Our customers run horizontal injection moulding machines of 160 to 300 t, and many still unload them by hand.
We want a top-entry take-out robot that stands on the fixed platen, lifts the product and its sprue out of the open mould, and sets them down beside the machine.

1. Volume: 300 a year. Build cost: at most 9,000 euros each.
2. Load: 3 kg for the product with its gripping tool and 0.5 kg for the sprue, both in one visit.
3. Sideways travel: at least 1,150 mm, at 0.8 m/s or more.
4. Vertical travel: at least 750 mm, with both hands reaching 650 mm below the platen's top.
5. Pull-off travel, away from the mould face: at least 250 mm for the product and 80 mm for the sprue. The product hand must reach 650 mm out from the platen's edge.
6. The product is taken from an upright mould face and laid down flat.
7. Raised hands, without tooling, stay at least 60 mm above the platen's top.
8. Height above the platen: at most 1,250 mm. Mass: at most 240 kg.
9. Mounting: four M16 holes at 250 x 80 mm. The platen's mould-side edge is 90 mm from the middle of the pattern.
10. Supplies: 220 V single-phase, 1 kW, and air at 4.9 bar.
11. Machine link: EUROMAP 12, 32 poles, with a two-channel emergency stop.
12. An emergency stop must not drop anything held. Raised hands stay up if the air fails. No single broken part may let a hand fall off the robot.
13. Time between the open mould's halves: at most 4 s.
14. A setter fits the travels to a new mould with hand tools.
15. Duty: three shifts, up to 40 °C, plastic dust.
16. We machine, cut, bend and weld metal in-house. Foundries, extruders, plastics moulders, platers, electronics assemblers and automation dealers nearby supply the rest.

---

**What moves, and how hard**

The hands travel along the beam (traverse), away from the mould face (kick) and up and down (lift). The product hand also turns through 90 degrees. I estimate the travelling mass at 70 kg with both loads. Only the traverse needs to stop at more than two points. The others can run from stop to stop.

The cost aim therefore settles the drives: one servo axis, and air cylinders for the rest. Servos on the lifts, kicks and wrist would add five motors, drives and cable sets.

**Getting 750 mm down under a 1,250 mm ceiling**

A single-stage lift of 750 mm needs a cylinder about 840 mm long. Standing on a seat 437 mm above the platen, it ends at 1,280 mm, which is too high.

So each arm is a telescope. The cylinder moves a middle member 425 mm, and a toothed belt over two pulleys moves the inner member twice as far, 850 mm. The cylinder is 518 mm long and ends at 955 mm. The highest point is the arch of the arm's cable chain, at about 1,135 mm.

The price is that the load counts double at the cylinder. For the product arm, with estimated masses, (5.0 + 2 x 7.2) kg x 9.81 = 190 N. At 4.9 bar, less a tenth for the seals, a 25 mm bore pulls 182 N and fails. A 32 mm bore pulls 305 N. The lighter runner arm needs about 119 N, so 25 mm serves there.

**Two arms between two spars**

One crosswise beam with the arms on its side would take their weight as twist, and the hands hang 1,240 mm below it. I use two extruded spars with the arms between them, on size 15 rails 166 mm apart. A milled tip plate with dowels ties the free ends.

The spars, middle members and inner members are 6063 extrusions. The spars alone use 300 x 2 x 1.11 m = 670 m a year, enough to pay for a die. It gives T-slots and hollows that would otherwise be milled.

The kick cylinders have a 25 mm bore. They push with 216 N and pull with 182 N, so 18 kg accelerates at 10 m/s² or more. Strokes are 300 and 100 mm. The stops for both kicks clamp in the spars' slots, so a setter slides them to suit the mould.

**A beam that carries an overhang**

With the product arm fully out, the moment about the beam is (18 x 0.815 + 14 x 0.348 + 18 x 0.44) kg m x 9.81 = 270 N m. Over rails 140 mm apart that is 1.9 kN, shared by two blocks. With the weight, each of them carries about 1.1 kN at rest, against a rating of 17.8 kN.

The beam is a 200 x 100 x 8 steel hollow section. With 70 kg standing 800 mm beyond the pedestal it sags 687 x 800³ / (3 x 210,000 x 7.58 million) = 0.07 mm. The same section in aluminium would sag 0.2 mm and save over 40 kg. The mass limit does not call for that, and steel takes welded pads cheaply. Rail and rack pads are welded on first, then milled together, so welding distortion does not reach the rails.

The pedestal is a welded box of laser-cut plate on a 19 mm foot. It leans toward the long end of the beam.

**Driving the traverse**

An open belt needs a tensioner at the beam's end, and two back idlers beside its pulley in the 96 mm between the guide blocks. A module 2 rack needs only a pinion there.

A 400 W motor of 1.27 N m drives 22 teeth through 7:1. That gives 1.27 x 7 x 0.9 / 0.022 = 364 N, twice that at peak, and 987 mm/s. At rated torque 70 kg accelerates at 5.2 m/s².

Overrun switches trip 15 mm past the working stroke. At peak torque the drive stops the carriage in 0.987² / (2 x 10.4) = 47 mm, and a shock absorber waits 50 mm past the switch. It takes 59 J, in case switch and drive delays use up the last 3 mm; the carriage at full speed has 34 J, and the drive's peak push adds 728 N x 0.015 m = 11 J.

**Turning the product flat**

A 32 x 40 compact cylinder works a crank with a 20 mm lever at both ends of the turn. Pushing, it gives 355 N x 0.02 m = 7.1 N m. A 3 kg load centred 100 mm off the tool plate needs 3 x 9.81 x 0.134 = 3.9 N m. As the lift starts, at up to 2 x (305 - 190) / (5.0 + 4 x 7.2) = 6.8 m/s² at the hand, that becomes 6.7 N m, which leaves little to spare, so the lift's throttles must soften the start. The sprue gripper is bought.

**When air, power or a belt fails**

An emergency stop vents the kicks. Pilot checks hold the lifts and wrist. Vacuum and gripper valves sit on a separate gallery that keeps its air. They latch, since plain ones would fall shut in a power cut and drop both loads. A spring-driven pin shoots under each raised arm, and a ramp lets a rising arm push the pin back and latch.

If a belt parts, the inner member's rail would start to leave its upper guide block after 446.5 mm. A polyurethane buffer therefore meets a stop at 430 mm, 5 mm past the working stroke. The fall brings 7.2 x 9.81 x 0.443 = 31 J. I estimate 12.5 mm of squeeze, which ends the fall at 442.5 mm. Only 4 mm are then left, so a drop test must confirm it before release.

The drop stop does not report a fall. A switch in each lock hanger therefore looks at the steel ramp on the raised arm's adapter, 3.4 mm from its face. A 4 mm switch is sure only to 3.2 mm, so this is a 6 mm one. When it sees no ramp, the controller blocks traverse, and mould closing too unless the arm is clear of the mould.

**Making 300 a year**

Slides, plates and brackets are milled from 6061 bar and tooling plate. Casting tools for this many different pieces would not pay back at 300 to 1,200 of each. Lighter brackets, the belt covers and the control box are laser-cut sheet, mostly bent. The hood halves are vacuum-formed ABS with 3 degrees of draft, and the nose cap is rotationally moulded HDPE; both need only cheap tools.

Rails, cylinders, absorbers, valves, motor, reducer, rack and chains are bought.

**Cables and hoses**

One 40 x 60 mm chain runs from a tray behind the beam to the hood. Two more feed the slides, and one arches over each arm. Hoses and leads then run down inside the inner member. Coils and switches plug into boards or junction boxes close to them, so most switches can be changed without rewiring a chain. The sprue gripper's is the exception: its lead runs through the arm's chain.

**Assembly and service**

Pedestal and beam are bolted and dowelled. Rails, blocks and rack follow, then the control box and the deck. The reducer drops through the deck with its pinion on, and lifts out the same way. The spars go on next. Each arm is built on the bench and lowered onto its kick blocks. Kick cylinders, tip plate, wrist, gripper, hood and chains finish the job. The hood's band and left half come off with no hose undone.

**Check against the brief**

- Cost: not costed; parts and hours have to be priced against 9,000 euros before release. One servo axis, air elsewhere, stock steel and cheap plastic tools serve it.
- Loads of 3 and 0.5 kg: met by lift force, and by wrist force at rest; the lift's start is to be tested with full load. The jaws' grip on a 0.5 kg sprue is to be tested.
- Traverse: met, 1,300 mm at 0.99 m/s.
- Lift: met, 850 mm, with both hands about 725 mm below the platen's top.
- Kicks: met, 300 and 100 mm. The tool face reaches 725 mm from the platen's edge.
- Laying flat: met, 90 degrees.
- Raised clearance: met, about 77 mm at worst, while the tool plate turns.
- Height and mass: met, about 1,135 mm and 215 kg.
- Mounting: met, four 18 mm holes at 250 x 80 mm, their middle 90 mm from the edge.
- Supplies: air met, as all forces are reckoned at 4.9 bar. Rated power is met, with a 400 W motor and a 50 W supply against 1 kW; the starting peak, 800 W at the shaft before losses, is to be tested, and the programmed acceleration lowered if it passes 1 kW.
- EUROMAP 12: provided, to be tested. Two-channel stop: provided at the robot, but missed until the machine is wired for it. The robot's stop button has two channels, and EUROMAP 12 carries only one each way. A second socket therefore carries the other, from a fourth contact of the button's relay. The machine's stop circuit needs a further contact and a further input for that plug.
- Emergency stop and air loss: provided, to be tested.
- Single breakage: missed in part. A parted belt is caught if the drop test bears that out, but a broken arm adapter or wrist knuckle would let a hand fall. A steel rope must tie tool plate and gripper to their inner members; its length and strength have to be worked out.
- Time in the mould: cylinder speeds suggest 2 x 0.57 + 2 x 0.6 + 0.1 = 2.4 s before damping; to be tested.
- Setting by hand: met. Depth goes in 60 mm steps at the cylinder, with the absorber's thread between them.
- Heat and dust: wiped guide blocks and a filtered fan are fitted; to be tested.
- Three shifts: life not shown. That of belts, cylinders, absorbers and cable chains has to be worked out from the yearly strokes.

Weak spots: air axes have no positions between their stops. The lock pins catch only raised arms; a lowered one relies on its pilot checks. Those checks must sit in the lift cylinders' own ports, so that a burst hose cannot drop the arm. Each then needs a pilot tube from the cylinder's other hose, and a valve that vents both hoses at rest; the tubes' way past the slide has to be worked out. If the air supply itself fails, vacuum and sprue grip are lost, so a fence with a switched gate must keep people out from under the hands. The gate plugs into the control box, with one contact in each channel of the stop relay. A belt that parts while its arm is down shows only when the arm is next raised. After a fall the buffer is replaced and the depth stopper inspected.

**Open points**

The model that follows lacks all these changes.

- Ropes and port checks: needed before its release.
- Fence, and the machine's wiring for the second stop plug: needed before the first robot runs.

design.py (build123d, millimetres) builds the pieces and their assembly, and ends with product, the parts list, where each made piece names the folder of its shop programs. Its other words: bodies: what moves as one, the first standing still; joins: how the copies of a body hold; joints: a tree, each at 0 in the pose drawn; stops: copies that meet at the end of a range; loops: pins that close a linkage; couples: gears, screws, belts and cables; followers: pushed along until they touch; cables: drawn only; order: each copy with the way it comes from, and how far; show: about six seconds of the product at work; stands: false if it is held, hung or bolted down; mounted: what a wall, door or bench holds; edge: stands at a table's edge; yearly: how many are made in a year; spec: the ratings, loads, sizes and flows of such a product; drives: what moves each axis; tools: tool points with their payload. Part 1 of 5:

FILE: design.py
"""Top-entry take-out robot: a servo traverse, two kicking telescopic air arms, a flipping wrist and a sprue gripper."""
import math
from collections import defaultdict
from contextlib import contextmanager
from functools import cache
from itertools import product as every
from typing import NamedTuple

from build123d import *


# A piece that is used once is dimensioned from the datum of its unit, with heights above the platen:
# the base from the foot's middle, the carriage from its middle plane, an arm from its guide line.
RIGHT, LEFT, BACK, FRONT, UP, DOWN = (Vector(v) for v in ((1, 0, 0), (-1, 0, 0), (0, 1, 0), (0, -1, 0), (0, 0, 1), (0, 0, -1)))
CUT = Mode.SUBTRACT


class Bolts(NamedTuple):
    """A screwed joint: thread, length, the way the screws are driven, the seats of their heads, and the length that they clamp."""
    size: int
    length: int
    way: Vector
    seats: list
    grip: float
    kind: str = "Screw"


class Fold(NamedTuple):
    """Bent sheet: the axis of its bends, one face of its section (the metal lies to the left), thickness, and extent along the axis."""
    axis: str
    line: list
    t: float
    span: tuple


class Ram(NamedTuple):
    """An air cylinder. Its front shoulder is z = 0; out is the shoulder to the rod's thread, drawn in; nose is the thread that it is mounted by."""
    bore: int
    stroke: int
    length: int
    rod: int
    out: int
    thread: int
    nose: int = 22


class Chain(NamedTuple):
    """A cable chain: link pitch, height and width, the greatest bend at a pin, and the thickness of a side plate."""
    pitch: int
    high: int
    wide: int
    bend: int
    plate: float


def grid(*axes):
    """All points of a rectangular pattern; each coordinate is a number or a row of numbers."""
    return [Vector(p) for p in every(*([a] if isinstance(a, (int, float)) else a for a in axes))]


def both(half, middle=0):
    return (middle - half, middle + half)


def row(first, pitch, count):
    return [first + pitch * k for k in range(count)]


def mid(span):
    return (span[0] + span[1]) / 2


# Standard parts: ISO 261 threads, ISO 273 clearance holes, ISO 4762 and ISO 7380 heads (diameter, height, key)
STANDARD = {"Screw": "ISO4762", "Button screw": "ISO7380", "Hexagon screw": "ISO4017", "Earth screw": "ISO7380"}
PITCH = {3: 0.5, 4: 0.7, 5: 0.8, 6: 1, 8: 1.25, 10: 1.5, 12: 1.75}
CLEARANCE = {3: 3.4, 4: 4.5, 5: 5.5, 6: 6.6, 8: 9, 12: 13.5}
CAP_HEAD = {3: (5.5, 3, 2.5), 4: (7, 4, 3), 5: (8.5, 5, 4), 6: (10, 6, 5), 8: (13, 8, 6), 12: (18, 12, 10)}
BUTTON_HEAD = {3: (5.7, 1.65, 2), 4: (7.6, 2.2, 2.5), 5: (9.5, 2.75, 3), 6: (10.5, 3.3, 4), 8: (14, 4.4, 5)}
COUNTERBORE = {3: 6.5, 4: 8, 5: 10, 6: 11, 8: 15}
RAIL_PITCH = 60
RAIL = {20: (17.5, 14.6, 6, 9.5, 8.5), 15: (12.5, 11, 4.5, 7.5, 5.3)}  # height, waist, hole, counterbore and its depth
BLOCK = {20: (30, 44, 77.5, 50.5, 36, 32, 5), 15: (24, 34, 57, 40, 26, 26, 4)}  # height, width, length, steel length, hole pitches, thread
BLOCK_GAP, BLOCK_THREAD = 4.5, 6
REED_TURN = 50  # from the ports
ELBOW_REACH, PORT, PORT_PITCH, PORT_AT = 9, 9.73, 0.907, 8  # G1/8 ports
RAM_CAP, RAM_WALL, NOSE_L, NOSE_PLAY, ROD_HOLE = 16, 2, 22, 0.5, 10.5  # noses M22 x 1.5 (bore 25, ISO 6432) and M24 x 2 (bore 32); rods M10 x 1.25
NUT = {10: (16, 5, 1.25), 12: (17, 4, 1), 14: (19, 6, 1.5), 20: (24, 6, 1.5), 22: (27, 7, 1.5), 24: (32, 8, 2)}  # thin nuts: flats, height, pitch
DAMPER = {"Absorber": (14, 60, 12, 4, 12), "Long absorber": (20, 130, 75, 6, 18), "Traverse absorber": (20, 72, 15, 6, 18)}  # thread, body length, stroke, rod, cap diameter
DAMPER_CAP, DAMPER_LEFT = 10, 2
DAMPER_HOME = DAMPER_LEFT + DAMPER_CAP  # from the nose to the face of the cap, pressed home
PIN, WRIST_PIN, PIN_PLAY, PIN_HEAD, PIN_TAIL = 8, 10, 0.04, (2, 2), 3.5  # head: rim and height
PIN_GROOVE = {PIN: (6, 0.9), WRIST_PIN: (8, 1.3)}  # for DIN 6799 6 and 8
CLINCH = (5.4, 0.9, 7.9, 2)  # M4 clinch nut: shank and its length, body and its height
THIN, MEDIUM, STOUT, THICK, PLATE, HEAVY_PLATE = 1.52, 1.9, 2.28, 3.04, 4.76, 6.35  # sheet gauges
PLATE_BEND = 7.5  # inner radius in aluminium plate
EDGE_BREAK = 0.3  # on cut edges that a hand meets

CARRIAGE_X = 295
WORKING_TRAVERSE, PRODUCT_KICK, RUNNER_KICK, LIFT = (-335, 965), (-145, 155), (-40, 60), 425
OVERRUN, RUN_OUT = 15, 50  # from the working stroke to the overrun switch, and on to the absorber; the drive stops 70 kg from full speed in 47
OVERTRAVEL = OVERRUN + RUN_OUT + DAMPER["Traverse absorber"][2]
TRAVERSE = (WORKING_TRAVERSE[0] - OVERTRAVEL, WORKING_TRAVERSE[1] + OVERTRAVEL)
LOCK_STROKE, GRIP_STROKE = 9, 4

# Pedestal
FOOT = (375, 180, 19.05)
FOOT_HOLES, FOOT_HOLE = grid(row(-160, 250, 2), both(40), FOOT[2]), 18  # M16 into the platen
BEAM_X, BEAM_Y, BEAM_Z, BEAM_WALL, BEAM_R = (-345, 1570), both(100), (320, 420), 8, 12
SIDE_Y, SIDE_T, WEB_T, TOP_T, TOP_PROUD = 75, 9.53, 6.35, 14, 2  # the top stands proud of the sides, and is milled flat after welding
SIDE_OUTLINE = [(-160, FOOT[2]), (172, FOOT[2]), (492, BEAM_Z[0] - TOP_PROUD), (-111, BEAM_Z[0] - TOP_PROUD)]
BETWEEN_SIDES = both(SIDE_Y - SIDE_T)
STEEP_WEB, SLOPED_WEB = (-129, 81, 289), (135, 43, 413)  # x at the foot, slope, length
TOP_X = (-100, 462)
BEAM_BOLTS = Bolts(12, 25, DOWN, grid((-50, 170, 390), both(40), BEAM_Z[0] + BEAM_WALL), BEAM_WALL)
DOWELS, DOWEL = grid((20, 320), 0, BEAM_Z[0] + BEAM_WALL), (8, 20)  # pressed into the beam
DOWEL_SEAT, DOWEL_SLOT = DOWEL[0] + 0.03, 12  # the first enters a hole in the pedestal, the second a slot
KEY_HOLE, HAND_HOLE = 22, ((40, 220), both(47), 30)
FOOT_ACCESS, ACCESS_HOLE = [p for p in FOOT_HOLES if p.X > 0], 25  # the inner foot bolts and their key go straight down through beam and pedestal top

# Traverse beam
RAIL_X, RAIL_Y = (-285, 1515), both(70)
PAD, PAD_SHOULDER = (30, 5), 3  # the seats and shoulders of both rails and of the rack are milled together on the welded beam
PAD_LENGTHS = 2  # each pad is butted from two lengths, one for each clamping of the beam on the mill
RAIL_Z = BEAM_Z[1] + PAD[1]
RAIL_BOLTS = Bolts(5, 20, DOWN, grid(row(RAIL_X[0] + RAIL_PITCH / 2, RAIL_PITCH, 30), RAIL_Y, RAIL_Z + 9), 9 + PAD[1])
MODULE, PRESSURE_ANGLE, BACKLASH, PINION_TEETH = 2, math.radians(20), 0.12, 22  # rack and pinion, ISO 53
TOOTH_PITCH, PINION_R = math.pi * MODULE, MODULE * PINION_TEETH / 2
RACK, RACK_TEETH, RACK_BACK, RACK_PAD_Y = 24, 240, -16, -5  # square section; y of its back, and of its pad's middle
RACK_X, RACK_Y = row(CARRIAGE_X - 70 * TOOTH_PITCH, RACK_TEETH * TOOTH_PITCH, 2), RACK_BACK + RACK - MODULE  # ends, and pitch line
RACK_BOLTS = Bolts(6, 30, DOWN, grid(row(RACK_X[0] + 10 * TOOTH_PITCH, 20 * TOOTH_PITCH, RACK_TEETH // 20), RACK_BACK + 8, RAIL_Z + 17), 17 + PAD[1])
RAIL_EDGE, RACK_EDGE = -10, RACK_BACK - RACK_PAD_Y  # each shoulder, from its pad's middle
DRIVE_Y = RACK_Y + PINION_R
STOP_BASE, STOP_POST, STOP_DAMPER_AT = (50, 64, 14), (20, 30, 56), (-4, 0, 42)  # from the post's face
STOP_BOLTS = Bolts(8, 25, DOWN, grid(both(16, STOP_BASE[0] / 2), both(23.5), STOP_BASE[2]), STOP_BASE[2])
ZONE_SWITCH_X, OVERRUN_SWITCH_X = (-28, 45), both(85)  # on the carriage, for the home and the outer flag: its lip passes under the first, its tab under the second
TRACK_PITCH, SWITCH_GAP, FLAG_REACH, FLAG_SLOT = 20, 2, 8, 14  # lip and tab reach past the middle of their switches' tracks
FLAG_TRACKS = list(zip(row(112, TRACK_PITCH, 2), (446, 436)))  # y and z: the outer flag lies further out and lower, so that each switch sees one flag only
HOME_FLAG, OUTER_FLAG = (Fold("x", [(y + TRACK_PITCH + FLAG_REACH, z), (BEAM_Y[1], z), (BEAM_Y[1], 384)], MEDIUM, span)
                         for (y, z), span in zip(FLAG_TRACKS, ((-215, 45), (930, 1440))))  # where the arms may go down
TRIP_X = [CARRIAGE_X + end + x + way * OVERRUN for end, x, way in zip(WORKING_TRAVERSE, OVERRUN_SWITCH_X, (-1, 1))]
FLAG_BOLTS = Bolts(5, 10, FRONT, grid((-190, 20, *row(950, 235, 3)), BEAM_Y[1] + MEDIUM, 396), MEDIUM, "Button screw")
CAP_Y, CAP_WALL, CAP_EDGE, CAP_STEP, CAP_LEDGE = 106.5, 4, 12, 2, 422
CAP_OUTLINE = [(1486, 316), (1727, 316, 64), (1727, 444, 56), (1661, 455, -40), (1622, 482, 24), (1486, 482)]  # the negative radius is the hollow between slope and nose
CAP_MOUTH = [(1440, 300), (1494, 300), (1494, 326, 7), (1530, 336, 26), (1530, 402, 26), (1494, 414, 7), (1494, 427, 4), (1518, 427, 7), (1518, 446, 7), (1494, 464, 7), (1494, 500), (1440, 500)]
CAP_BOLTS = Bolts(5, 12, UP, grid((1515, 1555), both(55), BEAM_Z[0] - CAP_WALL), CAP_WALL, "Button screw")
TRAY = Fold("x", [(178, 340), (178, 320), (262, 320), (262, 340)], STOUT, (660, 1452))
TRAY_ARM_X, TRAY_ARM = (740, 1432), (40, (40, 275), HEAVY_PLATE)
TRAY_ARM_BOLTS = Bolts(5, 12, UP, grid(0, (52, 78), -TRAY_ARM[2]), TRAY_ARM[2], "Button screw")
TRAY_BOLTS = Bolts(3, 6, DOWN, grid(0, both(34, mid((TRAY.line[1][0], TRAY.line[2][0]))), STOUT), STOUT, "Button screw")
FILTER_AT, FILTER_REACH = (-275, BEAM_Y[1], 370), 36
FILTER_BOLTS = Bolts(5, 10, FRONT, grid(both(34), 3, 0), 3)

# Control box
BOX_X, BOX_Y, BOX_Z, BOX_LIP = (53, 553), (100, 278), (82, 400), 22
BOX = Fold("x", [(BOX_Y[1], BOX_Z[1] - BOX_LIP), (BOX_Y[1], BOX_Z[1]), (BOX_Y[0], BOX_Z[1]), (BOX_Y[0], BOX_Z[0]), (BOX_Y[1], BOX_Z[0]), (BOX_Y[1], BOX_Z[0] + BOX_LIP)], THIN, (BOX_X[0] + THIN, BOX_X[1] - THIN))
BOX_BOLTS = Bolts(8, 10, FRONT, grid((110, 300, 490), BOX_Y[0] + THIN, 362), THIN, "Button screw")
DOOR_BOLTS = Bolts(4, 8, FRONT, grid((90, 303, 516), BOX_Y[1] + THIN, (BOX_Z[0] + 13, BOX_Z[1] - 13)), 2 * THIN, "Button screw")
PANEL_X, PANEL_Y, PANEL_Z = (85, 520), (110, 110 + PLATE), (110, 346)
PANEL_BOLTS = Bolts(5, 12, FRONT, grid((97, 508), PANEL_Y[1], (122, 334)), PLATE, "Button screw")
GEAR = {"Breaker": (36, 70, 68), "Contactor": (45, 70, 80), "Button relay": (22.5, 99, 114), "Stop relay": (22.5, 99, 114), "Power supply": (82, 99, 30),
        "Mains filter": (50, 60, 30), "Servo drive": (45, 150, 135)}  # width, height, depth
GEAR_AT = {"Breaker": (130, 290), "Contactor": (178, 290), "Button relay": (218, 280), "Stop relay": (246, 280), "Power supply": (308, 280), "Mains filter": (410, 137)}
GEAR_TAB = (10, 3)
SERVO_AT = (497, 182, 250)  # the drive lies on its side before the fan, with 104 free in front of its face for plugs and bends
SERVO_PLUGS = {"mains": (-12, -48, 32, 22), "motor": (-12, -8, 26, 22), "earth": (-12, 30, 10, 5), "control": (6, -32, 40, 40), "encoder": (6, 12, 20, 40)}  # place on the face, length, reach
SERVO_BRACKET = Fold("z", [(457, PANEL_Y[1]), (SERVO_AT[0] + THICK, PANEL_Y[1]), (SERVO_AT[0] + THICK, SERVO_AT[1] + 18)], THICK, both(15))
SERVO_BRACKET_BOLTS = Bolts(4, 8, FRONT, grid((465, 483), PANEL_Y[1] + THICK, 0), THICK, "Button screw")
EARTH_BAR, EARTH_BAR_AT = (10, 8, 104), (97, 268)
EARTH_WAYS = grid(EARTH_BAR_AT[0], PANEL_Y[1] + EARTH_BAR[1], row(EARTH_BAR_AT[1] - 35, 10, 8))
EARTH_BAR_BOLTS = Bolts(4, 12, FRONT, grid(EARTH_BAR_AT[0], PANEL_Y[1] + EARTH_BAR[1], both(46, EARTH_BAR_AT[1])), EARTH_BAR[1], "Button screw")
BOARD_T, STANDOFF = 1.6, {3: (4.2, 12), 5: (7.1, 10)}
BOARDS = {"Main board": (130, 90), "Relay board": (116, 96), "Valve board": (160, 150)}
BOARD_EDGE = 5
SOCKETS = {"Main board": {"24 V": (-55, 26), "Servo drive": (-12, 37), "Relay board": (30, 37), "Pendant": (56, -22), "Carriage": (36, -37)},
           "Relay board": {"24 V": (-42, 22), "Main board": (28, 40), "Fan": (0, 40), "Stop relay": (-12, 40), "Signals": (34, 22), "Permits": (0, -40)}}
BOARD_AT = {"Main board": (175, 160), "Relay board": (302, 163)}
FAN_AT, FAN, FAN_HOLES = (175, 286), (80, 25, 76), both(35.75)
FAN_COVER = (92, 104, 36)
OUTLET = Fold("z", [(BOX_X[1], 238), (BOX_X[1], 215), (598, 215), (598, 117), (BOX_X[1], 117), (BOX_X[1], BOX_Y[0] + 1)], THIN, (112, 222))
OUTLET_BOLTS = Bolts(4, 8, LEFT, grid(BOX_X[1] + THIN, (107.5, 229), (130, 204)), 2 * THIN, "Button screw")
VENTS, VENT = grid(165, row(135, 13, 6)), (70, 5)
SLIT_AT, SLIT, BREATHER_AT = (260, 288), (36, 5), (260, 258)  # two small vents beside the fan cover
HARNESS_AT, GROMMET = (220, 366), (30, 24)
MAINS_AT, PENDANT_AT, MACHINE_AT, EARTH_AT = (215, 330), (215, 270), (215, 175), (160, 330)
STOP_LINK_AT, GATE_AT = (150, 215), (150, 160)  # sockets for the second stop channel to and from the machine, and for the fence's gate
MAIN_SWITCH_AT, MAIN_SWITCH = (160, 270), (22, 30, 25)  # cut-out and depth
LUG_RING, LUG_REACH, PLAIN_NUT = 1, 16, (8, 4.7)  # earth lugs and earth bar lie on spots that are left bare
BEAM_EARTH = Bolts(5, 12, FRONT, grid(200, BOX_Y[0] + THIN + LUG_RING, 362), THIN + LUG_RING, "Earth screw")
DOOR_EARTH = Bolts(5, 12, FRONT, grid(130, BOX_Y[1] + THIN, 350), THIN, "Earth screw")
MACHINE_SOCKET, MACHINE_FLANGE, MACHINE_CUTOUT = (56, 82, 27), 102, (48, 74)  # EUROMAP 12: 32 poles in a size 32 A housing, holes at 42 x 92
MACHINE_BOLTS = Bolts(4, 10, RIGHT, grid(BOX_X[0] - 4, both(21, MACHINE_AT[0]), both(46, MACHINE_AT[1])), 4 + THIN)

# Carriage
DECK_Z, DECK_HALF, DECK_Y, TAIL_HALF, TAIL_Y = (455, 475), 143, (-100, 115), 110, 380
TRAVERSE_BLOCKS = grid(both(95), RAIL_Y, RAIL_Z)
DECK_BOLTS = Bolts(5, 16, DOWN, [b + h for b in TRAVERSE_BLOCKS for h in grid(both(18), both(16), 41)], 11)
PILOT, FLANGE, FLANGE_HOLES = 50, 60, both(24.75)  # 60 mm servo flange: 50 pilot, 70 bolt circle, 14 shaft
SHAFT, REDUCER_L, MOTOR_L = 14, 85, 125
OUTPUT, OUTPUT_Z, OUTPUT_COLLAR, KEY = 16, (-36, -8), 20, (5, 22)  # the reducer's shaft, from its flange; DIN 6885 key
RATIO, MOTOR_TORQUE, MOTOR_SPEED = 7, 1.27, 3000  # N m, rpm
REDUCER_Z, REDUCER_POCKET = 465, (66, 7)  # sunk in the deck, so that the pinion lies against the shaft's collar; both lift out through the pilot bore
REDUCER_BOLTS = Bolts(5, 20, DOWN, grid(FLANGE_HOLES, both(FLANGE_HOLES[1], DRIVE_Y), REDUCER_Z + 8), 8)
PINION_W, END_WASHER = OUTPUT_Z[1] - OUTPUT_Z[0], (5.3, 20, 1.2)  # the washer lies flat on the shaft's end and the pinion
PINION_BOLT = Bolts(5, 12, UP, grid(0, 0, OUTPUT_Z[1] - PINION_W - END_WASHER[2]), END_WASHER[2], "Button screw")
SWITCHES = [Vector(x, y + out, z + SWITCH_GAP) for xs, out in ((ZONE_SWITCH_X, 0), (OVERRUN_SWITCH_X, TRACK_PITCH)) for x, (y, z) in zip(xs, FLAG_TRACKS)]
GUARD_OUTLINE = [(-53, 424, 3), (-23, 424, 3), (-23, 451, 2), (13, 451, 2), (13, 424, 3), (53, 424, 3), (53, 474, 3), (-53, 474, 3)]  # guards keep fingers from the pinion, and strike the absorbers
GUARD_BOLTS = Bolts(4, 8, LEFT, grid(DECK_HALF + STOUT, both(30), mid(DECK_Z)), STOUT, "Button screw")
GUARD_STRIP = (108, 20, PLATE)
STRIP_BOLTS = Bolts(4, 12, UP, grid(both(44), 0, -PLATE), PLATE, "Button screw")
STRIPS = [Pos(0, y, DECK_Z[0]) for y in RAIL_Y]
VALVE_KINDS = {"Single valve": (1, "3/2, normally shut,", 105), "Latching valve": (1, "3/2, latching, set and reset by pulses,", 105), "Venting valve": (2, "5/3, centre open to exhaust,", 145), "Holding valve": (2, "5/3, centre shut by pilot checks,", 165)}  # coils, function, grams
STATIONS = {"dump": ("Single valve", 8), "vacuum": ("Latching valve", 6), "grip": ("Latching valve", 4),  # on the front gallery, which keeps its air in a stop, so that nothing is dropped
            "runner kick": ("Venting valve", 8), "product kick": ("Venting valve", 8), "runner lift": ("Holding valve", 8), "product lift": ("Holding valve", 8),
            "wrist": ("Holding valve", 6), "runner lock": ("Single valve", 4), "product lock": ("Single valve", 4)}  # on the rear gallery, which the dump valve feeds or vents
MANIFOLD, MANIFOLD_Y, VALVE, VALVE_PITCH = (60, 222, 26), 242, (112, 18, 32), 19
VALVE_Y = dict(zip(STATIONS, row(-VALVE_PITCH * (len(STATIONS) - 1) / 2, VALVE_PITCH, len(STATIONS))))
VALVE_OUTLETS, TAPPINGS, REAR_FEED = both(5.5), grid(both(5), MANIFOLD[1] / 2, 11), Vector(0, 100, MANIFOLD[2])
VALVE_HOLES = [Vector(-14, -5.5, VALVE[2]), Vector(14, 5.5, VALVE[2])]
VALVE_SEATS = [Vector(h.X, h.Y + y, MANIFOLD[2]) for y in VALVE_Y.values() for h in VALVE_HOLES]
MANIFOLD_BOLTS = Bolts(5, 35, DOWN, grid(both(20), both(103, MANIFOLD_Y), DECK_Z[1] + MANIFOLD[2]), MANIFOLD[2])
COILS = {f"{station} {k}": Vector(x, MANIFOLD_Y + VALVE_Y[station], DECK_Z[1] + MANIFOLD[2] + VALVE[2] + 8)
         for station, (kind, _) in STATIONS.items() for k, x in enumerate(both(45)[:VALVE_KINDS[kind][0]], 1)}  # their plugs
CARRIAGE_SWITCHES = ["home", "outer zone", "air", "vacuum", "product out", "product in", "runner out", "runner in"]
SOCKETS["Valve board"] = {"24 V": (-70, -50), "Stop relay": (42, -66), "Main board": (20, -66), "inner overrun": (-14, -66), "outer overrun": (0, -66), "product arm": (-70, 36), "runner arm": (-70, 4),
                          **{name: (65, y) for name, y in zip(COILS, row(-63, 9, len(COILS)))},
                          **{name: (x, 66) for name, x in zip(CARRIAGE_SWITCHES, row(-52, 12, len(CARRIAGE_SWITCHES)))}}  # one for each lead
HOOD_X, HOOD_WALL, HOOD_EDGE, HOOD_DRAFT, HOOD_SKIRT = (40, 115), 3, 32, 3, 477
HOOD_OUTLINE = [(-66, 400), (-66, 813, 78), (TAIL_Y, 813, 52), (TAIL_Y, 400)]
FIELD_OUTLINE = [(62, 440), (344, 440), (344, 699, 12), (78, 699, 31), (78, 763, 31), (344, 763, 6.5), (344, 777, 6.5), (62, 777, 44)]  # a raised field on each side, round a recess for the displays
FIELD_RISE, FIELD_SLOPE, FIELD_DIMPLE = 3, 30, 14
HOOD_FACE = HOOD_X[1] + FIELD_RISE
HOOD_NOTCH = [(-100, 450), (118, 450), (118, 558, 8), (-100, 558)]
BAND = Fold("x", [(-96, DECK_Z[1]), (-66, DECK_Z[1]), *HOOD_OUTLINE[1:3], (TAIL_Y, 457)], THICK, both(45))
BAND_FOOT_BOLTS = Bolts(5, 12, DOWN, grid(both(30), -86, DECK_Z[1] + THICK), THICK, "Button screw")
BAND_TAIL_BOLTS = Bolts(5, 12, FRONT, grid(both(30), TAIL_Y + THICK, mid(DECK_Z)), THICK, "Button screw")
WALL_X = HOOD_X[1] - HOOD_WALL
WALL = Fold("y", [(80, DECK_Z[1]), (WALL_X, DECK_Z[1], PLATE_BEND), (WALL_X, 765)], PLATE, (25, 342))
WALL_NOTCH, WALL_WINDOW = [(0, 460), (180, 460), (180, 562, 8), (0, 562)], [(60, 585, 10), (150, 585, 10), (150, 690, 10), (60, 690, 10)]
WALL_BOLTS = Bolts(5, 12, DOWN, grid(89, (200, 325), DECK_Z[1] + WALL.t), WALL.t)
HOOD_BOLTS = Bolts(4, 8, LEFT, [Vector(HOOD_X[1], y, z) for y, z in ((41, 745), (41, 576), (330, 745), (272, 520))], HOOD_WALL, "Button screw")
DISPLAYS, DISPLAY = grid(WALL_X, (109, 177), 731), (36, 30, 26)  # digital pressure switches: bezel, body, depth
GAUGE_AT, GAUGE, GAUGE_NECK = (326, 566), (63, 29), 8
CHAIN_WINDOW = [(186, 610, 7), (254, 610, 7), (254, 658, 7), (186, 658, 7)]
HOSE_WINDOW = [(100, 450), (176, 450), (176, 540, 8), (100, 540)]
GUSSET_OUTLINE, GUSSET_Y = [(WALL_X, 520), (HOOD_X[1] + 10, 520), (180, 606), (180, 614), (WALL_X, 614)], (186, 246)
GUSSET_WINDOW = [(184, 518, 3.5), (248, 518, 3.5), (248, 604), (254, 610, 7), (254, 658, 7), (184, 658, 7)]  # the gusset bears on the wall, not on the plastic
GUSSET_BOLTS = Bolts(4, 16, LEFT, grid(HOOD_X[1] + 8, (205, 235), (540, 585)), 8 + HOOD_WALL)
VALVE_BOARD_AT = (245, 665)
EJECTOR, EJECTOR_AT, EJECTOR_PORTS = (22, 80, 36), (68, 285), (-16, 0, 16)

# Crosswise frame
SPAR_X, SPAR_Y, SPAR_Z, LEDGE_X, LEDGE_Z = (101, 143), (-997, 115), (475, 555), 73, 533
SLOT, GROOVE, GROOVE_Z = (8.2, 3, 16, 7.5), (6, 1.6, 9, 3.4), (489, 541)  # T-slots: mouth, lip, width and depth behind it; slot 8
SPAR_FLOOR = 496
SPAR_VOID = [(134, SPAR_FLOOR, 1), (139, 499, 1), (139, 531, 1), (134, 533, 1), (134, 541, 2), (105, 541, 2), (105, 528, 2), (93, 528, 2), (93, SPAR_FLOOR, 2)]
SPAR_BOLTS = Bolts(8, 35, DOWN, grid(mid(SPAR_X), (-70, 15, 102), SPAR_FLOOR), SPAR_FLOOR - SPAR_Z[0])  # their heads bear on the hollow's thick floor
SPAR_DOWELS, SPAR_DOWEL_PROUD = grid(both(SPAR_X[0] - DOWEL[0] / 2), (-88, 104), DECK_Z[1]), 7  # each spar is pushed against two
KICK_RAIL_X, KICK_RAIL_Y = 83, (-985, -125)
LEDGE_EDGE, LEDGE_SHOULDER = KICK_RAIL_X + 7.5, 2.5  # the rail's seat is milled into the ledge, up to a shoulder
KICK_RAIL_BOLTS = Bolts(4, 16, DOWN, grid(KICK_RAIL_X, row(KICK_RAIL_Y[0] + 10, RAIL_PITCH, 15), LEDGE_Z + 7.2), 7.2)
TIP_T, TIP_SAG, TIP_SINK = 12, 22, 4
TIP_BOLTS = Bolts(8, 25, BACK, grid(KICK_RAIL_X, SPAR_Y[0] - TIP_T + TIP_SINK, 513), TIP_T - TIP_SINK, "Button screw")
TIP_DOWELS, TIP_DOWEL, TIP_DOWEL_IN = grid(both(107), SPAR_Y[0], 490), (6, 16), 9  # they space the spars and keep them from twisting
TIP_DOWEL_SEAT = TIP_DOWEL[0] + 0.03
RULE, RULE_ZERO, RULE_Z, RULE_TICK = (824, 22, 0.91), -71, 514, (10, 81, 0.15, 0.3)  # tick: pitch, count, width, depth
SHELF_SPACER = (5.3, 18, 6)
SHELF_Z = SPAR_Z[0] - SHELF_SPACER[2]
SHELF = Fold("y", [(-221, SHELF_Z + 12), (-221, SHELF_Z - STOUT), (-108, SHELF_Z - STOUT)], STOUT, (SPAR_Y[0], -110))
SHELF_BOLTS = Bolts(5, 16, UP, grid(-mid(SPAR_X), row(-960, 270, 4), SHELF_Z - STOUT), STOUT + SHELF_SPACER[2], "Button screw")
KICK_X, SADDLE_X, SADDLE_T, LUG_T = 139, (103, 157), 8, 12
PRODUCT_KICKER, RUNNER_KICKER = Ram(25, 300, 370, 10, 28, 26), Ram(25, 100, 178, 10, 28, 22)
PRODUCT_KICK_AT, RUNNER_KICK_AT = (-630, 595), (-288, 444)  # y of the shoulder, z of the axis
PRODUCT_SADDLE_Y = (-663, -606)
PRODUCT_SADDLE_BOLTS = Bolts(5, 16, DOWN, grid(mid(SPAR_X), (-656, -615), SPAR_Z[1] + SADDLE_T), SADDLE_T)
BRACKET, BRACKET_DAMPER_AT = (38, 56, 33, 20), (-9, -8, 21)  # width, length, height, the post's width; each end of the product kick is set by sliding one along a spar's slot
BRACKET_BOLTS = Bolts(5, 16, DOWN, grid(0, (-37, -14), SADDLE_T), SADDLE_T)
RUNNER_SADDLE_Y = (RUNNER_KICK_AT[0], -222)
RUNNER_SADDLE_BOLTS = Bolts(5, 16, UP, grid(mid(SPAR_X), (-258, -234), SPAR_Z[0] - SADDLE_T), SADDLE_T)
KICK_STOP_Y, KICK_STOP = (-603, -126), (40, 56, 43, 18)  # y of each tooth; width, length, height, the tooth's width
KICK_STOP_BOLTS = Bolts(5, 16, UP, grid(0, (-36, -11), -SADDLE_T), SADDLE_T)

# Arms, with y positive from the lift cylinder toward the inner member. The runner arm is the mirror image.
ARM_X, PRODUCT_Y, RUNNER_Y = -18, -660, -308
SLIDE_Z, SLIDE_X, SLIDE_WING, SLIDE_REAR = (557, 569), (-84, 119), (-141, -70), 78
SLIDE_FRONT, KICK_BLOCK_Y = {1: -150, -1: -90}, {1: (-120, 48), -1: (-58, 48)}  # 1 is the product arm, -1 the runner arm
KICK_BLOCK_X = both(KICK_RAIL_X, -ARM_X)
SLIDE_WINDOW = [(-11, -32, 3.5), (11, -32, 3.5), (11, -18), (33, -18, 3.5), (33, 2), (76, 2), (76, -8, 3.2), (83, -8, 3.2), (83, 66, 3.5), (-33, 66, 3.5), (-33, -18, 3.5), (-11, -18)]
MID_X, MID_Y, MID_Z, MID_VOID = both(30), (-16, 4), (383, 1048), (12, 12)
INNER_X, INNER_Y, INNER_Z, INNER_WALL, INNER_BOSS = both(25), (28, 56), (346, 1015), 2.5, 10
ARM_RAIL_L, MID_RAIL_Z, INNER_RAIL_Z = 660, 715, 680
MID_RAIL_BOLTS = Bolts(4, 16, BACK, grid(0, MID_Y[0] - 7.2, row(MID_RAIL_Z - 300, RAIL_PITCH, 11)), 7.2)
INNER_RAIL_BOLTS = Bolts(4, 16, BACK, grid(0, INNER_Y[0] - 7.2, row(INNER_RAIL_Z - 300, RAIL_PITCH, 11)), 7.2)
LIFT_BLOCK_Z, INNER_BLOCK_Z = (468, 527), (425, 535)
CHEEK_X, CHEEK_Y, CHEEK_Z = (-44, 20), (-56, -40), (437, SLIDE_Z[0])
RIB_X, RIB_T, RIB_Y, RIB_Z = (-36, 26), 16, -88, 500  # two ribs carry the kick's moment into the slide
LIFT_BLOCK_BOLTS = Bolts(4, 16, BACK, [p for z in LIFT_BLOCK_Z for p in grid(both(13), CHEEK_Y[1] - 11.5, both(13, z))], 11.5)
INNER_BLOCK_BOLTS = Bolts(4, 10, BACK, [p for z in INNER_BLOCK_Z for p in grid(both(13), MID_Y[1] - 5, both(13, z))], 5)
CHEEK_BOLTS = Bolts(8, 30, DOWN, grid(RIB_X, (mid(CHEEK_Y), RIB_Y + RIB_T / 2), SLIDE_Z[1]), 12)
SEAT_Z, SEAT_EDGE = (425, CHEEK_Z[0]), {1: 81, -1: 86}
SEAT_BOLTS = Bolts(8, 25, UP, grid((-32, 0), mid(CHEEK_Y), SEAT_Z[0]), 12)
LIFTER, LIFTER_AT = {1: Ram(32, LIFT, 518, 12, 45, 34, 24), -1: Ram(25, LIFT, 518, 10, 45, 34)}, (60, -32)
DOWN_DAMPER_AT, UP_DAMPER_AT, HOSE_HOLE_AT, LOCK_HOLE_AT = (0, -72), (29, -42), (60, -68), (-45, -12)
LIFT_SWITCHES, KICK_SWITCHES = (-45, -468), {1: (-28, -342), -1: (-30, -146)}  # from the cylinder's shoulder
FOOT_Z, HEAD_Z, PLATE_EDGE = (367, MID_Z[0]), (MID_Z[1], 1060), 79
MID_END_HOLES = both(24.5)
FOOT_BOLTS = Bolts(5, 25, UP, grid(MID_END_HOLES, mid(MID_Y), FOOT_Z[0]), 16)
HEAD_BOLTS = Bolts(5, 20, DOWN, grid(MID_END_HOLES, mid(MID_Y), HEAD_Z[1]), 12)
HTD5 = (5, 1.17, 0.57, 2.06, 1.8)  # pitch, back and land from the pitch line, tooth depth and half width
BELT_EASE = 0.7  # a belt bears on its wheel where its tight run leaves it, and is drawn this much clear elsewhere
ARM_TEETH, ARM_BELT_W, PULLEY_X, PULLEY_Y, PULLEY_Z = 20, 15, 54, 24, (438, 988)  # HTD 5M belt, 1200 long
ARM_R = ARM_TEETH * HTD5[0] / (2 * math.pi)
COVER = Fold("z", [(81, -4), (81, 58), (35, 58)], THIN, (376, HEAD_Z[1]))
FORK_X, FORK_W, FORK_GAP, FORK_Z, FORK_BASE = (-20, COVER.line[0][0] - THIN - PULLEY_X), 36, 21, (-55, 15), 22  # from the pulley's middle
FORK_HOLES, FORK_SIDE_HOLES, FORK_LEG = both(11), (-25, 8), both((FORK_W + FORK_GAP) / 4)
FORK_BOLTS = Bolts(5, 25, UP, grid(both(FORK_HOLES[1], PULLEY_X), PULLEY_Y, FOOT_Z[0]), 16)
TIGHTEN_BOLTS = Bolts(5, 40, DOWN, grid(both(FORK_HOLES[1], PULLEY_X), PULLEY_Y, HEAD_Z[1] + 10), 27, "Hexagon screw")
COVER_BOLTS = Bolts(3, 8, LEFT, grid(COVER.line[0][0], both(FORK_LEG[1], PULLEY_Y), (PULLEY_Z[0] + FORK_SIDE_HOLES[1], PULLEY_Z[1] - FORK_SIDE_HOLES[0])), THIN, "Button screw")
COVER_SLOT, RACE = (26, 3.4), FORK_GAP - 0.2
CLAMP, CLAMP_HOLES, CLAMP_Z = (34, 31), (both(12.5), both(10)), (515.5, 940.5)  # on the slide, on the inner member
CLAMP_TEETH, CLAMP_GROOVE, TOOTHED_PLATE_T = 6, (19.6, 3.7, 2.2), 5  # groove: length, width, depth
POST_X, POST_Y = (47.5, PULLEY_X + ARM_R - HTD5[2]), (-11, 2)
POST_BOLTS = Bolts(4, 20, DOWN, grid((52.5, 62.3), -4.5, SLIDE_Z[1]), 12)
TAKE_OFF_X, TAKE_OFF_Y = (INNER_X[1], PULLEY_X - ARM_R - HTD5[1]), (6, 55.5)
TAKE_OFF_BOLTS = Bolts(4, 20, LEFT, grid(TAKE_OFF_X[1], 50.5, both(8, CLAMP_Z[1])), TAKE_OFF_X[1] - TAKE_OFF_X[0])
STOPPER_Y, STOPPER_Z, STRIKER_Z = (-44, MID_Y[0]), (1005, 1046), 1032
STOPPER_BOLTS = Bolts(5, 35, BACK, grid(MID_END_HOLES, STOPPER_Y[0], (1011, 1031)), STOPPER_Y[1] - STOPPER_Y[0])
STOPPER_STEPS = row(0, -60, 4)  # coarse settings of the depth; the absorber's thread sets it between them
DROP = LIFT + 5  # if its belt fails, the inner member lands on a buffer here, with its rail still in both guide blocks
YOKE_GAP, YOKE_LEG, YOKE_BAR, YOKE_R, YOKE_LEAD = 2 * INNER_X[1] + 0.3, 4, 12, 7.5, 1  # the yoke straddles the inner member's top, and holds the buffer over the rail's end
BUFFER_Y, BUFFER_Z, BUFFER_HEAD, BUFFER_FOOT = (7, 23), row(INNER_RAIL_Z + ARM_RAIL_L / 2 + 1, 45, 2), 10, 40  # height of its head, width of its foot: the taper leaves room to bulge
YOKE_Y, YOKE_Z = (BUFFER_Y[0], 40), (961, BUFFER_Z[1] + YOKE_BAR)
YOKE_BOLTS = Bolts(4, 12, LEFT, grid(YOKE_GAP / 2 + YOKE_LEG, 33.5, row(968, 14, 3)), YOKE_GAP / 2 + YOKE_LEG - INNER_X[1], "Button screw")
DROP_STOP_X, DROP_STOP_Y, DROP_STOP_Z = both(23.5), (MID_Y[1], INNER_Y[0] - BLOCK_GAP), (565, BUFFER_Z[0] - DROP)  # over the upper guide block; take-off block and chain tab pass it
DROP_STOP_NOTCH = (both(9), (INNER_Y[0] - RAIL[15][0] - 1, INNER_Y[1]), 3.5)  # the rail runs through it
DROP_STOP_BOLTS = Bolts(5, 16, BACK, grid(both(13), INNER_BLOCK_BOLTS.seats[0].Y, mid(DROP_STOP_Z)), INNER_BLOCK_BOLTS.grip)
STOP_DOWEL_AT = Vector(0, MID_Y[1], mid(DROP_STOP_Z))  # a dowel as at the frame's tip locates the drop stop, and takes the blow in shear
HANGER_X, HANGER_Y, LOCK_Z, LOCK = (-46, -36), 22, 328, (36, 44, 10)  # lock cylinder: square, length, pin; the pin shoots in 3 under the raised adapter
LOCK_NOSE, HANGER_FOOT_Z = 6, (LOCK_Z - 19.5, 365)  # drawn back, the pin ends flush with the hanger's thinned foot; shot, it lets the buffer yoke pass
HANGER_BOLTS = Bolts(5, 25, DOWN, grid(mid(HANGER_X), both(11), SLIDE_Z[1]), 12)
LOCK_BOLTS = Bolts(4, 50, RIGHT, grid(HANGER_X[0] - LOCK[1], both(13), both(13, LOCK_Z)), LOCK[1])
ARM_SWITCH_AT = (-37.5, -10, 355)  # its face, with y from the hanger's middle; it sees the lock ramp of the raised arm only
INNER_END_HOLES, HOSE_EXIT = (both(20), (33, 51)), (24, 372)
ADAPTER_X, ADAPTER_Y, ADAPTER_Z, TANG_X, TANG_Y, TANG_Z = both(37), (8, 58), (336, INNER_Z[0]), both(18), (16, 27), 278
ADAPTER_BOLTS = Bolts(4, 16, UP, grid(*INNER_END_HOLES, ADAPTER_Z[0] + 4.5), 5.5)
TANG_HOLES = (both(10), row(286, 14, 4))
RAMP_OUTLINE = [(ADAPTER_X[0], ADAPTER_Z[1]), (-16, ADAPTER_Z[1]), (-16, 368), (-29.5, 368), (ADAPTER_X[0], ADAPTER_Z[1] + 1)]  # 20 degrees: a rising arm pushes a shot pin back, and latches
RAMP_Y, RAMP_W = 17.5, 19
RAMP_BOLTS = Bolts(4, 30, DOWN, grid(-21, both(4.5), RAMP_OUTLINE[2][1]), RAMP_OUTLINE[2][1] - ADAPTER_Z[1])
KICK_LUG_OUTLINE = [(42, 556, 3), (112, 556), (171, 583, 8), (171, 608, 10), (144, 608, 10), (80, 575, 12), (42, 575, 4)]
KICK_LUG_BOLTS = Bolts(5, 25, BACK, grid(row(51, 25, 3), SLIDE_FRONT[1] - LUG_T, mid(SLIDE_Z)), LUG_T)
DOG_X, DOG_Y, DOG_L, DOG_Z = (78, 119), -79, 40, (SLIDE_Z[1], 585)  # x from the frame's middle; one reaches over each spar
DOG_BOLTS = Bolts(5, 25, DOWN, grid(86, both(13), DOG_Z[1]), 16)
OUTRIGGER = Fold("z", [(139, 217), (SEAT_EDGE[-1], 217, 8), (SEAT_EDGE[-1], -102, 8), (172, -102)], HEAVY_PLATE, (422, 460))
OUTRIGGER_BOLTS = Bolts(5, 16, LEFT, grid(SEAT_EDGE[-1] + OUTRIGGER.t, (-52, -18), mid(SEAT_Z)), OUTRIGGER.t)
RUNNER_DAMPER_AT = (126, 441)
ROD_SPACER, ROD_WASHER, FLOAT_HOLE = (10.2, 14, 7), (10.5, 20, 2), 15.5  # floating rod joint: the nuts clamp a spacer between two ISO 7089 washers, and the outrigger's tab stays free
SENSOR_BOX, SENSOR_BOX_AT, PLUG_TOP = (28, 66, 16), Vector(-68, -5, SLIDE_Z[1]), 40  # an arm's five switch leads, two of them on one plug, and their trunk cable plug in here
SENSOR_PLUGS, TRUNK_PLUG = grid(both(7), (-16, -1), PLUG_TOP), Vector(0, 15, PLUG_TOP)
SENSOR_BOX_BOLTS = Bolts(4, 25, DOWN, grid(0, both(28), SENSOR_BOX[2]), SENSOR_BOX[2])

# Wrist and gripper
WRIST_AT, CRANK, FLIPPER_AT = (34, 125), (20, -20), (54, 306)  # y, z: pivot; crank pin from it; the cylinder's eye
FLIPPER, COMPACT, COMPACT_HOLES = Ram(32, 40, 84, 12, 7, 19, 0), 47, both(16.25)  # compact cylinder, ISO 21287
EYE, EYE_PLATE = (10, 26, 22), (45, 9)  # swivel eye, ISO 15552 MP4: radius, width, reach; its plate
EYE_BOLTS = Bolts(6, 16, UP, grid(COMPACT_HOLES, COMPACT_HOLES, -FLIPPER.length - 5.5), 5.5, "Button screw")
COLUMN_W, COLUMN_GAP, COLUMN_WEB, COLUMN_WEB_END = 50, 36.4, (10, TANG_Y[0]), 161
COLUMN_OUTLINE = [(10, ADAPTER_Z[0]), (10, 107, 17.9), (48, 107, 15), (48, 132, 8), (TANG_Y[1], 161, 10), (TANG_Y[1], 296, 10), (65, 296, 10), (65, ADAPTER_Z[0])]
COLUMN_BOLTS = Bolts(4, 16, BACK, grid(TANG_HOLES[0], COLUMN_WEB[0], TANG_HOLES[1]), 6, "Button screw")
KNUCKLE_OUTLINE = [(-26, 17), (11, 13, 9), (14, -3, 8), (34, -16, 9), (27, -35, 9), (-26, -17)]
KNUCKLE_SLOT, KNUCKLE_POCKET = (14.4, 10), (6, -10)  # for the rod eye: width and floor; floor and upper end round its head
BUSH, BUSH_TIGHT, EYE_SPACER = (14, 10), 0.04, (10.2, 16, 5)  # s7 in H7
TOOL_PLATE, TOOL_WAIST, TOOL_HOLES = (92, 66, 8), 5, grid(both(34), both(21), 8)  # four M6 for the tool
TOOL_BOLTS = Bolts(5, 12, DOWN, grid(both(11), both(10.5), 3), 3)
ROD_EYE, ROD_EYE_BALL = (13, 10.5, 15, 43), (13, 14)  # ISO 8139: radius, width, shank, length; face and width of its ball
STEM_X, STEM_Y, STEM_Z = both(17), (TANG_Y[1], 47), (220, ADAPTER_Z[0])
STEM_BOLTS = Bolts(4, 25, FRONT, grid(TANG_HOLES[0], STEM_Y[1] - 4.5, TANG_HOLES[1][::3]), 15.5)
GRIPPER, GRIPPER_Y, JAW_PIVOT, JAW_L = (40, 26, 66), 42, (11, -56), 48
GRIPPER_BOLTS = Bolts(5, 16, FRONT, grid(both(8), GRIPPER_Y + GRIPPER[1] / 2, STEM_Z[0] + 10), 8, "Button screw")
UNION_SHELF = Fold("y", [(COLUMN_W / 2, 168), (COLUMN_W / 2, 290), (93, 290)][::-1], THICK, (8, 44))
UNION_SHELF_BOLTS = Bolts(4, 10, LEFT, grid(COLUMN_W / 2 + UNION_SHELF.t, 21, (240, 268)), UNION_SHELF.t, "Button screw")
UNIONS, UNION_HOLE = grid(row(42, 20, 3), mid(UNION_SHELF.span), 290), 12.5
VACUUM_FILTER, VACUUM_FILTER_Z, FILTER_TAB = (36, 26, 46), 203, 3
FILTER_HOLES = [Vector(FILTER_TAB, 9 * s, 28 * s) for s in (-1, 1)]
JUNCTION, JUNCTION_AT = (16, 20, 30), (-COLUMN_W / 2, 21, 228)  # the wrist's two reed switches plug in here
JUNCTION_PLUGS = grid(both(4, -JUNCTION[0] / 2), -5, JUNCTION[2] / 2)
GROOVE_SWITCH, FLIP_SWITCHES = (5, 5, 24), [Vector(-COMPACT / 2, y, z) for y, z in ((6, -29), (-6, -55))]
JUNCTION_BOLTS = Bolts(3, 20, RIGHT, grid(JUNCTION_AT[0] - JUNCTION[0], JUNCTION_AT[1], both(9, JUNCTION_AT[2])), JUNCTION[0])
SHORT_PIN, LONG_PIN = FORK_W + 0.2, COLUMN_W + 0.2  # head to groove

# Cable chains: link size; fixed and moving pin, each along the run and across it; count of links between
BIG_CHAIN, KICK_CHAIN, LIFT_CHAIN = Chain(50, 40, 60, 29, 2.5), Chain(45, 35, 50, 31, 2.2), Chain(35, 22, 34, 35, 1.8)
CHAIN_PLAY, CHAIN_BAR = 0.15, 2.5
TRAVERSE_CHAIN_Y, KICK_CHAIN_X, LIFT_CHAIN_Y = 220, -190, 42
TRAVERSE_RUN = ((820, TRAY.line[1][1] + TRAY.t + BIG_CHAIN.high / 2), (484, GUSSET_OUTLINE[3][1] + BIG_CHAIN.high / 2), 23)
KICK_CHAIN_Z = (SHELF_Z + KICK_CHAIN.high / 2, 662.5)
KICK_RUN = {1: ((665, KICK_CHAIN_Z[0]), (690, KICK_CHAIN_Z[1]), 11), -1: ((275, KICK_CHAIN_Z[0]), (290, KICK_CHAIN_Z[1]), 8)}
LIFT_RUN = ((620, -130), (1062, -10), 18)
MAST = Fold("z", [(-120, 24), (SLIDE_WING[0] - THICK, 24), (SLIDE_WING[0] - THICK, -24), (-120, -24)], THICK, (SLIDE_Z[1] + PLATE, 760))
MAST_FOOT = ((-145, -90), both(28), 3)
MAST_BOLTS = Bolts(5, 12, DOWN, grid(-110, both(17), MAST.span[0]), PLATE)
TAB = Fold("y", [(1, 1112), (1, INNER_Z[1], PLATE_BEND), (25, INNER_Z[1])], PLATE, both(17))
TAB_BOLTS = Bolts(4, 12, DOWN, grid(INNER_END_HOLES[0][1], [y - LIFT_CHAIN_Y for y in INNER_END_HOLES[1]], INNER_Z[1] + TAB.t), TAB.t)
PERCH = Fold("y", [(-196, 645 - PLATE), (-138, 645 - PLATE, PLATE_BEND), (-138, SLIDE_Z[1], PLATE_BEND), (-104, SLIDE_Z[1])], PLATE, both(17))
PERCH_BOLTS = Bolts(4, 12, DOWN, grid(-114, both(9), SLIDE_Z[1] + PERCH.t), PERCH.t)
PERCH_Y = {1: -KICK_RUN[1][1][0] + KICK_CHAIN.pitch / 2 - PRODUCT_Y, -1: KICK_RUN[-1][1][0] - KICK_CHAIN.pitch / 2 + RUNNER_Y}

# Features. Each works on the part that is being built.
def outline(*loops):
    """A sketch from corners (a, b) or (a, b, radius); further loops are holes."""
    faces = []
    for loop in loops:
        with BuildSketch() as sketch:
            Polygon(*[p[:2] for p in loop], align=None)
            for a, b, radius in (p for p in loop if len(p) == 3):
                fillet(sketch.vertices().sort_by_distance((a, b, 0))[0], radius)
        faces.append(sketch.sketch)
    return faces[0] - faces[1:] if faces[1:] else faces[0]


def oblong(a, b, radius=0):
    """The corners of a rectangle over two spans."""
    return [(p, q, radius)[:3 if radius else 2] for p, q in ((a[0], b[0]), (a[1], b[0]), (a[1], b[1]), (a[0], b[1]))]


def section_plane(axis, span):
    """Sketches across x read (y, z), across y (x, z), across z (x, y)."""
    return {"x": Plane.YZ.offset(min(span)), "y": Plane.XZ.offset(-max(span)), "z": Plane.XY.offset(min(span))}[axis]


def prism(axis, sketch, span, mode=Mode.ADD):
    plane = section_plane(axis, span)
    extrude(plane * (outline(sketch) if isinstance(sketch, list) else sketch), abs(span[1] - span[0]), dir=plane.z_dir, mode=mode)


def block(xs, ys, zs, mode=Mode.ADD):
    with Locations((mid(xs), mid(ys), mid(zs))):
        Box(*(abs(b - a) for a, b in (xs, ys, zs)), mode=mode)


def boss(d, spots, way, length, mode=Mode.ADD):
    with Locations(*(Plane(Vector(p), z_dir=way) for p in spots)):
        Cylinder(d / 2, length, align=(Align.CENTER, Align.CENTER, Align.MIN), mode=mode)


def disc(d, zs, mode=Mode.ADD):
    boss(d, [(0, 0, min(zs))], UP, abs(zs[1] - zs[0]), mode)


def hexagon(flats, zs, mode=Mode.ADD):
    with BuildSketch() as sketch:
        RegularPolygon(flats / 2, 6, major_radius=False)
    prism("z", sketch.sketch, zs, mode)


def drill(d, spots, way, depth):
    boss(d, spots, way, depth, CUT)


def thread(size, spots, way, depth):
    """Blind tapped holes; the core hole runs on for two pitches."""
    drill(size, spots, way, depth)
    drill(round(size - PITCH[size], 1), spots, way, depth + 2 * PITCH[size])


def clear(bolts, sink=0, depth=None):
    drill(CLEARANCE[bolts.size], bolts.seats, bolts.way, depth or bolts.grip)
    if sink:
        drill(COUNTERBORE[bolts.size], bolts.seats, -bolts.way, sink)


def tap(bolts, through=0):
    mouths = [p + bolts.way * bolts.grip for p in bolts.seats]
    if through:
        drill(bolts.size, mouths, bolts.way, through)
    else:
        thread(bolts.size, mouths, bolts.way, math.ceil(bolts.length - bolts.grip + 1.6 * PITCH[bolts.size]))


def carried(bolts, *places):
    """The same joint at other places."""
    way = (places[0] * Pos(bolts.way)).position - places[0].position
    return bolts._replace(way=way, seats=[(place * Pos(p)).position for place in places for p in bolts.seats])


def leftward(bolts):
    """The same joint on the carriage's left side."""
    flip = lambda v: Vector(-v.X, v.Y, v.Z)
    return bolts._replace(way=flip(bolts.way), seats=[flip(p) for p in bolts.seats])


def at(origin, z=UP, x=None):
    """A place: where a piece's origin lies, and where its z and x point."""
    return Plane(Vector(origin), x_dir=x or (BACK if abs(z.X) > 0.9 else RIGHT), z_dir=z).location


def beside(line, distance):
    """The corners of a line that runs at a distance to the left of the given one."""
    corners = [Vector(p[:2]) for p in line]
    normals = [UP.cross(b - a).normalized() for a, b in zip(corners, corners[1:])]
    return [tuple(p + (m + n) * (distance / (1 + m.dot(n))))[:2] for p, m, n in zip(corners, normals[:1] + normals, normals + normals[-1:])]


def bends(fold):
    """Angle (positive to the left) and inner radius at each corner of a fold; the radius is one thickness unless the corner gives it."""
    ways = [math.degrees(math.atan2(b[1] - a[1], b[0] - a[0])) for a, b in zip(fold.line, fold.line[1:])]
    return [((b - a + 180) % 360 - 180, p[2] if len(p) == 3 else fold.t) for a, b, p in zip(ways, ways[1:], fold.line[1:])]


def folded(fold):
    far = beside(fold.line, fold.t)
    near_face = [(*p[:2], r + fold.t * (turn > 0)) for p, (turn, r) in zip(fold.line[1:], bends(fold))]
    far_face = [(*p, r + fold.t * (turn < 0)) for p, (turn, r) in zip(far[1:], bends(fold))]
    prism(fold.axis, [fold.line[0], *near_face, fold.line[-1], far[-1], *far_face[::-1], far[0]], fold.span)


def break_edges(part, t):
    """Chamfers the cut edges of a sheet of thickness t, on both of its faces."""
    def square(edge):
        a, b = (face.normal_at(edge @ 0.5) for face in part.faces() if edge in face.edges())
        return a.dot(b) < 0.5

    chamfer([edge for edge in part.edges() if abs(edge.length - t) > 0.01 and square(edge)], EDGE_BREAK)


def slots(spots, length, width, turn=0):
    with BuildSketch() as sketch:
        with Locations(*spots):
            SlotOverall(length, width, rotation=turn)
    return sketch.sketch


def turned(profile):
    """A body of revolution about z from corners (radius, z)."""
    revolve(Plane.XZ * outline(profile), Axis.Z)


def mirrored(piece, plane):
    with BuildPart() as part:
        add(piece)
        mirror(about=plane, mode=Mode.REPLACE)
    return part.part


def end_bolts(chain, middle, way, across, length=8, sheet=0):
    """The two screws of a chain's end link; middle is the link's middle, and way points to the face that it lies on."""
    size = 3 if chain is LIFT_CHAIN else 4
    return Bolts(size, length, way, [Vector(middle) + way * (chain.high / 2 - CHAIN_BAR) + across * s for s in both(chain.wide // 5)], CHAIN_BAR + sheet, "Button screw")


def board_holes(name):
    return grid(*(both(size / 2 - BOARD_EDGE) for size in BOARDS[name]), BOARD_T)


def gear_bolts(name):
    return carried(Bolts(4, 8, DOWN, grid(0, both((GEAR[name][1] + GEAR_TAB[0]) / 2), GEAR_TAB[1]), GEAR_TAB[1], "Button screw"), GEAR_PLACES[name])


def kick_block_bolts(hand):
    return Bolts(4, 16, DOWN, [b + h for b in grid(KICK_BLOCK_X, KICK_BLOCK_Y[hand], SLIDE_Z[1]) for h in grid(both(13), both(13))], 12)


def pad_middles(span):
    length = (span[1] - span[0]) / PAD_LENGTHS
    return row(span[0] + length / 2, length, PAD_LENGTHS)


# Places that several pieces share
RAIL_PADS = [at((x, y, BEAM_Z[1]), UP, way) for y, way in zip(RAIL_Y, (LEFT, RIGHT)) for x in pad_middles(RAIL_X)]
RACK_PADS = [Pos(x, RACK_PAD_Y, BEAM_Z[1]) for x in pad_middles(RACK_X)]
STOPS = [at((CARRIAGE_X + end + way.X * (DECK_HALF + STOUT + DAMPER_HOME - STOP_DAMPER_AT[0]), 0, BEAM_Z[1]), UP, way) for end, way in zip(TRAVERSE, (LEFT, RIGHT))]
DOGS = [at((-ARM_X, DOG_Y, 0), UP, way) for way in (RIGHT, LEFT)]
BRACKETS = [at((way.X * mid(SPAR_X), PRODUCT_Y + DOG_Y - end + way.X * (DOG_L / 2 + DAMPER_HOME - BRACKET_DAMPER_AT[1]), SPAR_Z[1]), UP, way) for end, way in zip(PRODUCT_KICK, (RIGHT, LEFT))]
GEAR_PLACES = {name: at((x, PANEL_Y[1], z), BACK, UP if name == "Mains filter" else LEFT) for name, (x, z) in GEAR_AT.items()} | {"Servo drive": at(SERVO_AT, LEFT)}
SERVO_BRACKETS = [Pos(0, 0, p.Z) for p in gear_bolts("Servo drive").seats]
TRAY_ARMS = [Pos(x, 0, BEAM_Z[0]) for x in TRAY_ARM_X]
BOARD_PLACES = {name: at((x, PANEL_Y[0] + STANDOFF[3][1], z), BACK, LEFT) for name, (x, z) in BOARD_AT.items()}
BOARD_PLACES["Valve board"] = at((STANDOFF[3][1] - WALL_X, *VALVE_BOARD_AT), RIGHT)
BOARD_BOLTS = {name: carried(Bolts(3, 6, DOWN, board_holes(name), BOARD_T, "Button screw"), place) for name, place in BOARD_PLACES.items()}
FAN_BOLTS = Bolts(4, 10, LEFT, grid(BOX_X[1] + 3, both(FAN_HOLES[1], FAN_AT[0]), both(FAN_HOLES[1], FAN_AT[1])), 3 + THIN)
EJECTOR_BOLTS = Bolts(4, 45, DOWN, grid(EJECTOR_AT[0], both(30, EJECTOR_AT[1]), DECK_Z[1] + EJECTOR[2]), EJECTOR[2])
TRAY_CHAIN_BOLTS = end_bolts(BIG_CHAIN, (TRAVERSE_RUN[0][0] - BIG_CHAIN.pitch / 2, TRAVERSE_CHAIN_Y, TRAVERSE_RUN[0][1]), DOWN, BACK, sheet=TRAY.t)
GUSSET_CHAIN_BOLTS = end_bolts(BIG_CHAIN, (TRAVERSE_RUN[1][0] - BIG_CHAIN.pitch / 2 - CARRIAGE_X, TRAVERSE_CHAIN_Y, TRAVERSE_RUN[1][1]), DOWN, BACK, 10)
SHELF_CHAIN_BOLTS = {hand: end_bolts(KICK_CHAIN, (KICK_CHAIN_X, KICK_CHAIN.pitch / 2 - run[0][0], run[0][1]), DOWN, RIGHT, sheet=SHELF.t) for hand, run in KICK_RUN.items()}
PERCH_CHAIN_BOLTS = end_bolts(KICK_CHAIN, (KICK_CHAIN_X - ARM_X, 0, KICK_CHAIN_Z[1]), DOWN, RIGHT)
MAST_CHAIN_BOLTS = end_bolts(LIFT_CHAIN, (LIFT_RUN[0][1], 0, LIFT_RUN[0][0] - LIFT_CHAIN.pitch / 2), LEFT, BACK, 6)
TAB_CHAIN_BOLTS = end_bolts(LIFT_CHAIN, (LIFT_RUN[1][1], 0, LIFT_RUN[1][0] - LIFT_CHAIN.pitch / 2), RIGHT, BACK)
VACUUM_FILTER_BOLTS = Bolts(3, 6, LEFT, [p + Vector(COLUMN_W / 2 + UNION_SHELF.t, UNIONS[0].Y, VACUUM_FILTER_Z) for p in FILTER_HOLES], FILTER_TAB, "Button screw")


# Pedestal and traverse beam
@cache
def make_foot():
    with BuildPart() as part:
        prism("z", oblong(both(FOOT[0] / 2), both(FOOT[1] / 2), 4), (0, FOOT[2]))
        break_edges(part, FOOT[2])
        drill(FOOT_HOLE, FOOT_HOLES, DOWN, FOOT[2])
    return part.part


@cache
def make_pedestal_side():
    with BuildPart() as part:
        prism("y", SIDE_OUTLINE, both(SIDE_T / 2))
        break_edges(part, SIDE_T)
    return part.part


def pedestal_web(length, *windows):
    with BuildPart() as part:
        prism("z", outline(oblong((0, length), BETWEEN_SIDES), *windows), (0, WEB_T))
    return part.part


@cache
def make_steep_web():
    return pedestal_web(STEEP_WEB[2], oblong(*HAND_HOLE))


@cache
def make_sloped_web():
    return pedestal_web(SLOPED_WEB[2])


@cache
def make_pedestal_top():
    with BuildPart() as part:
        block(TOP_X, BETWEEN_SIDES, (BEAM_Z[0] - TOP_T, BEAM_Z[0]))
        break_edges(part, TOP_T)
        tap(BEAM_BOLTS, TOP_T)
        drill(DOWEL_SEAT, DOWELS[:1], DOWN, BEAM_WALL + TOP_T)
        prism("z", slots([(DOWELS[1].X, DOWELS[1].Y)], DOWEL_SLOT, DOWEL_SEAT), (BEAM_Z[0] - TOP_T, BEAM_Z[0]), CUT)
        drill(ACCESS_HOLE, FOOT_ACCESS, UP, BEAM_Z[0])
    return part.part
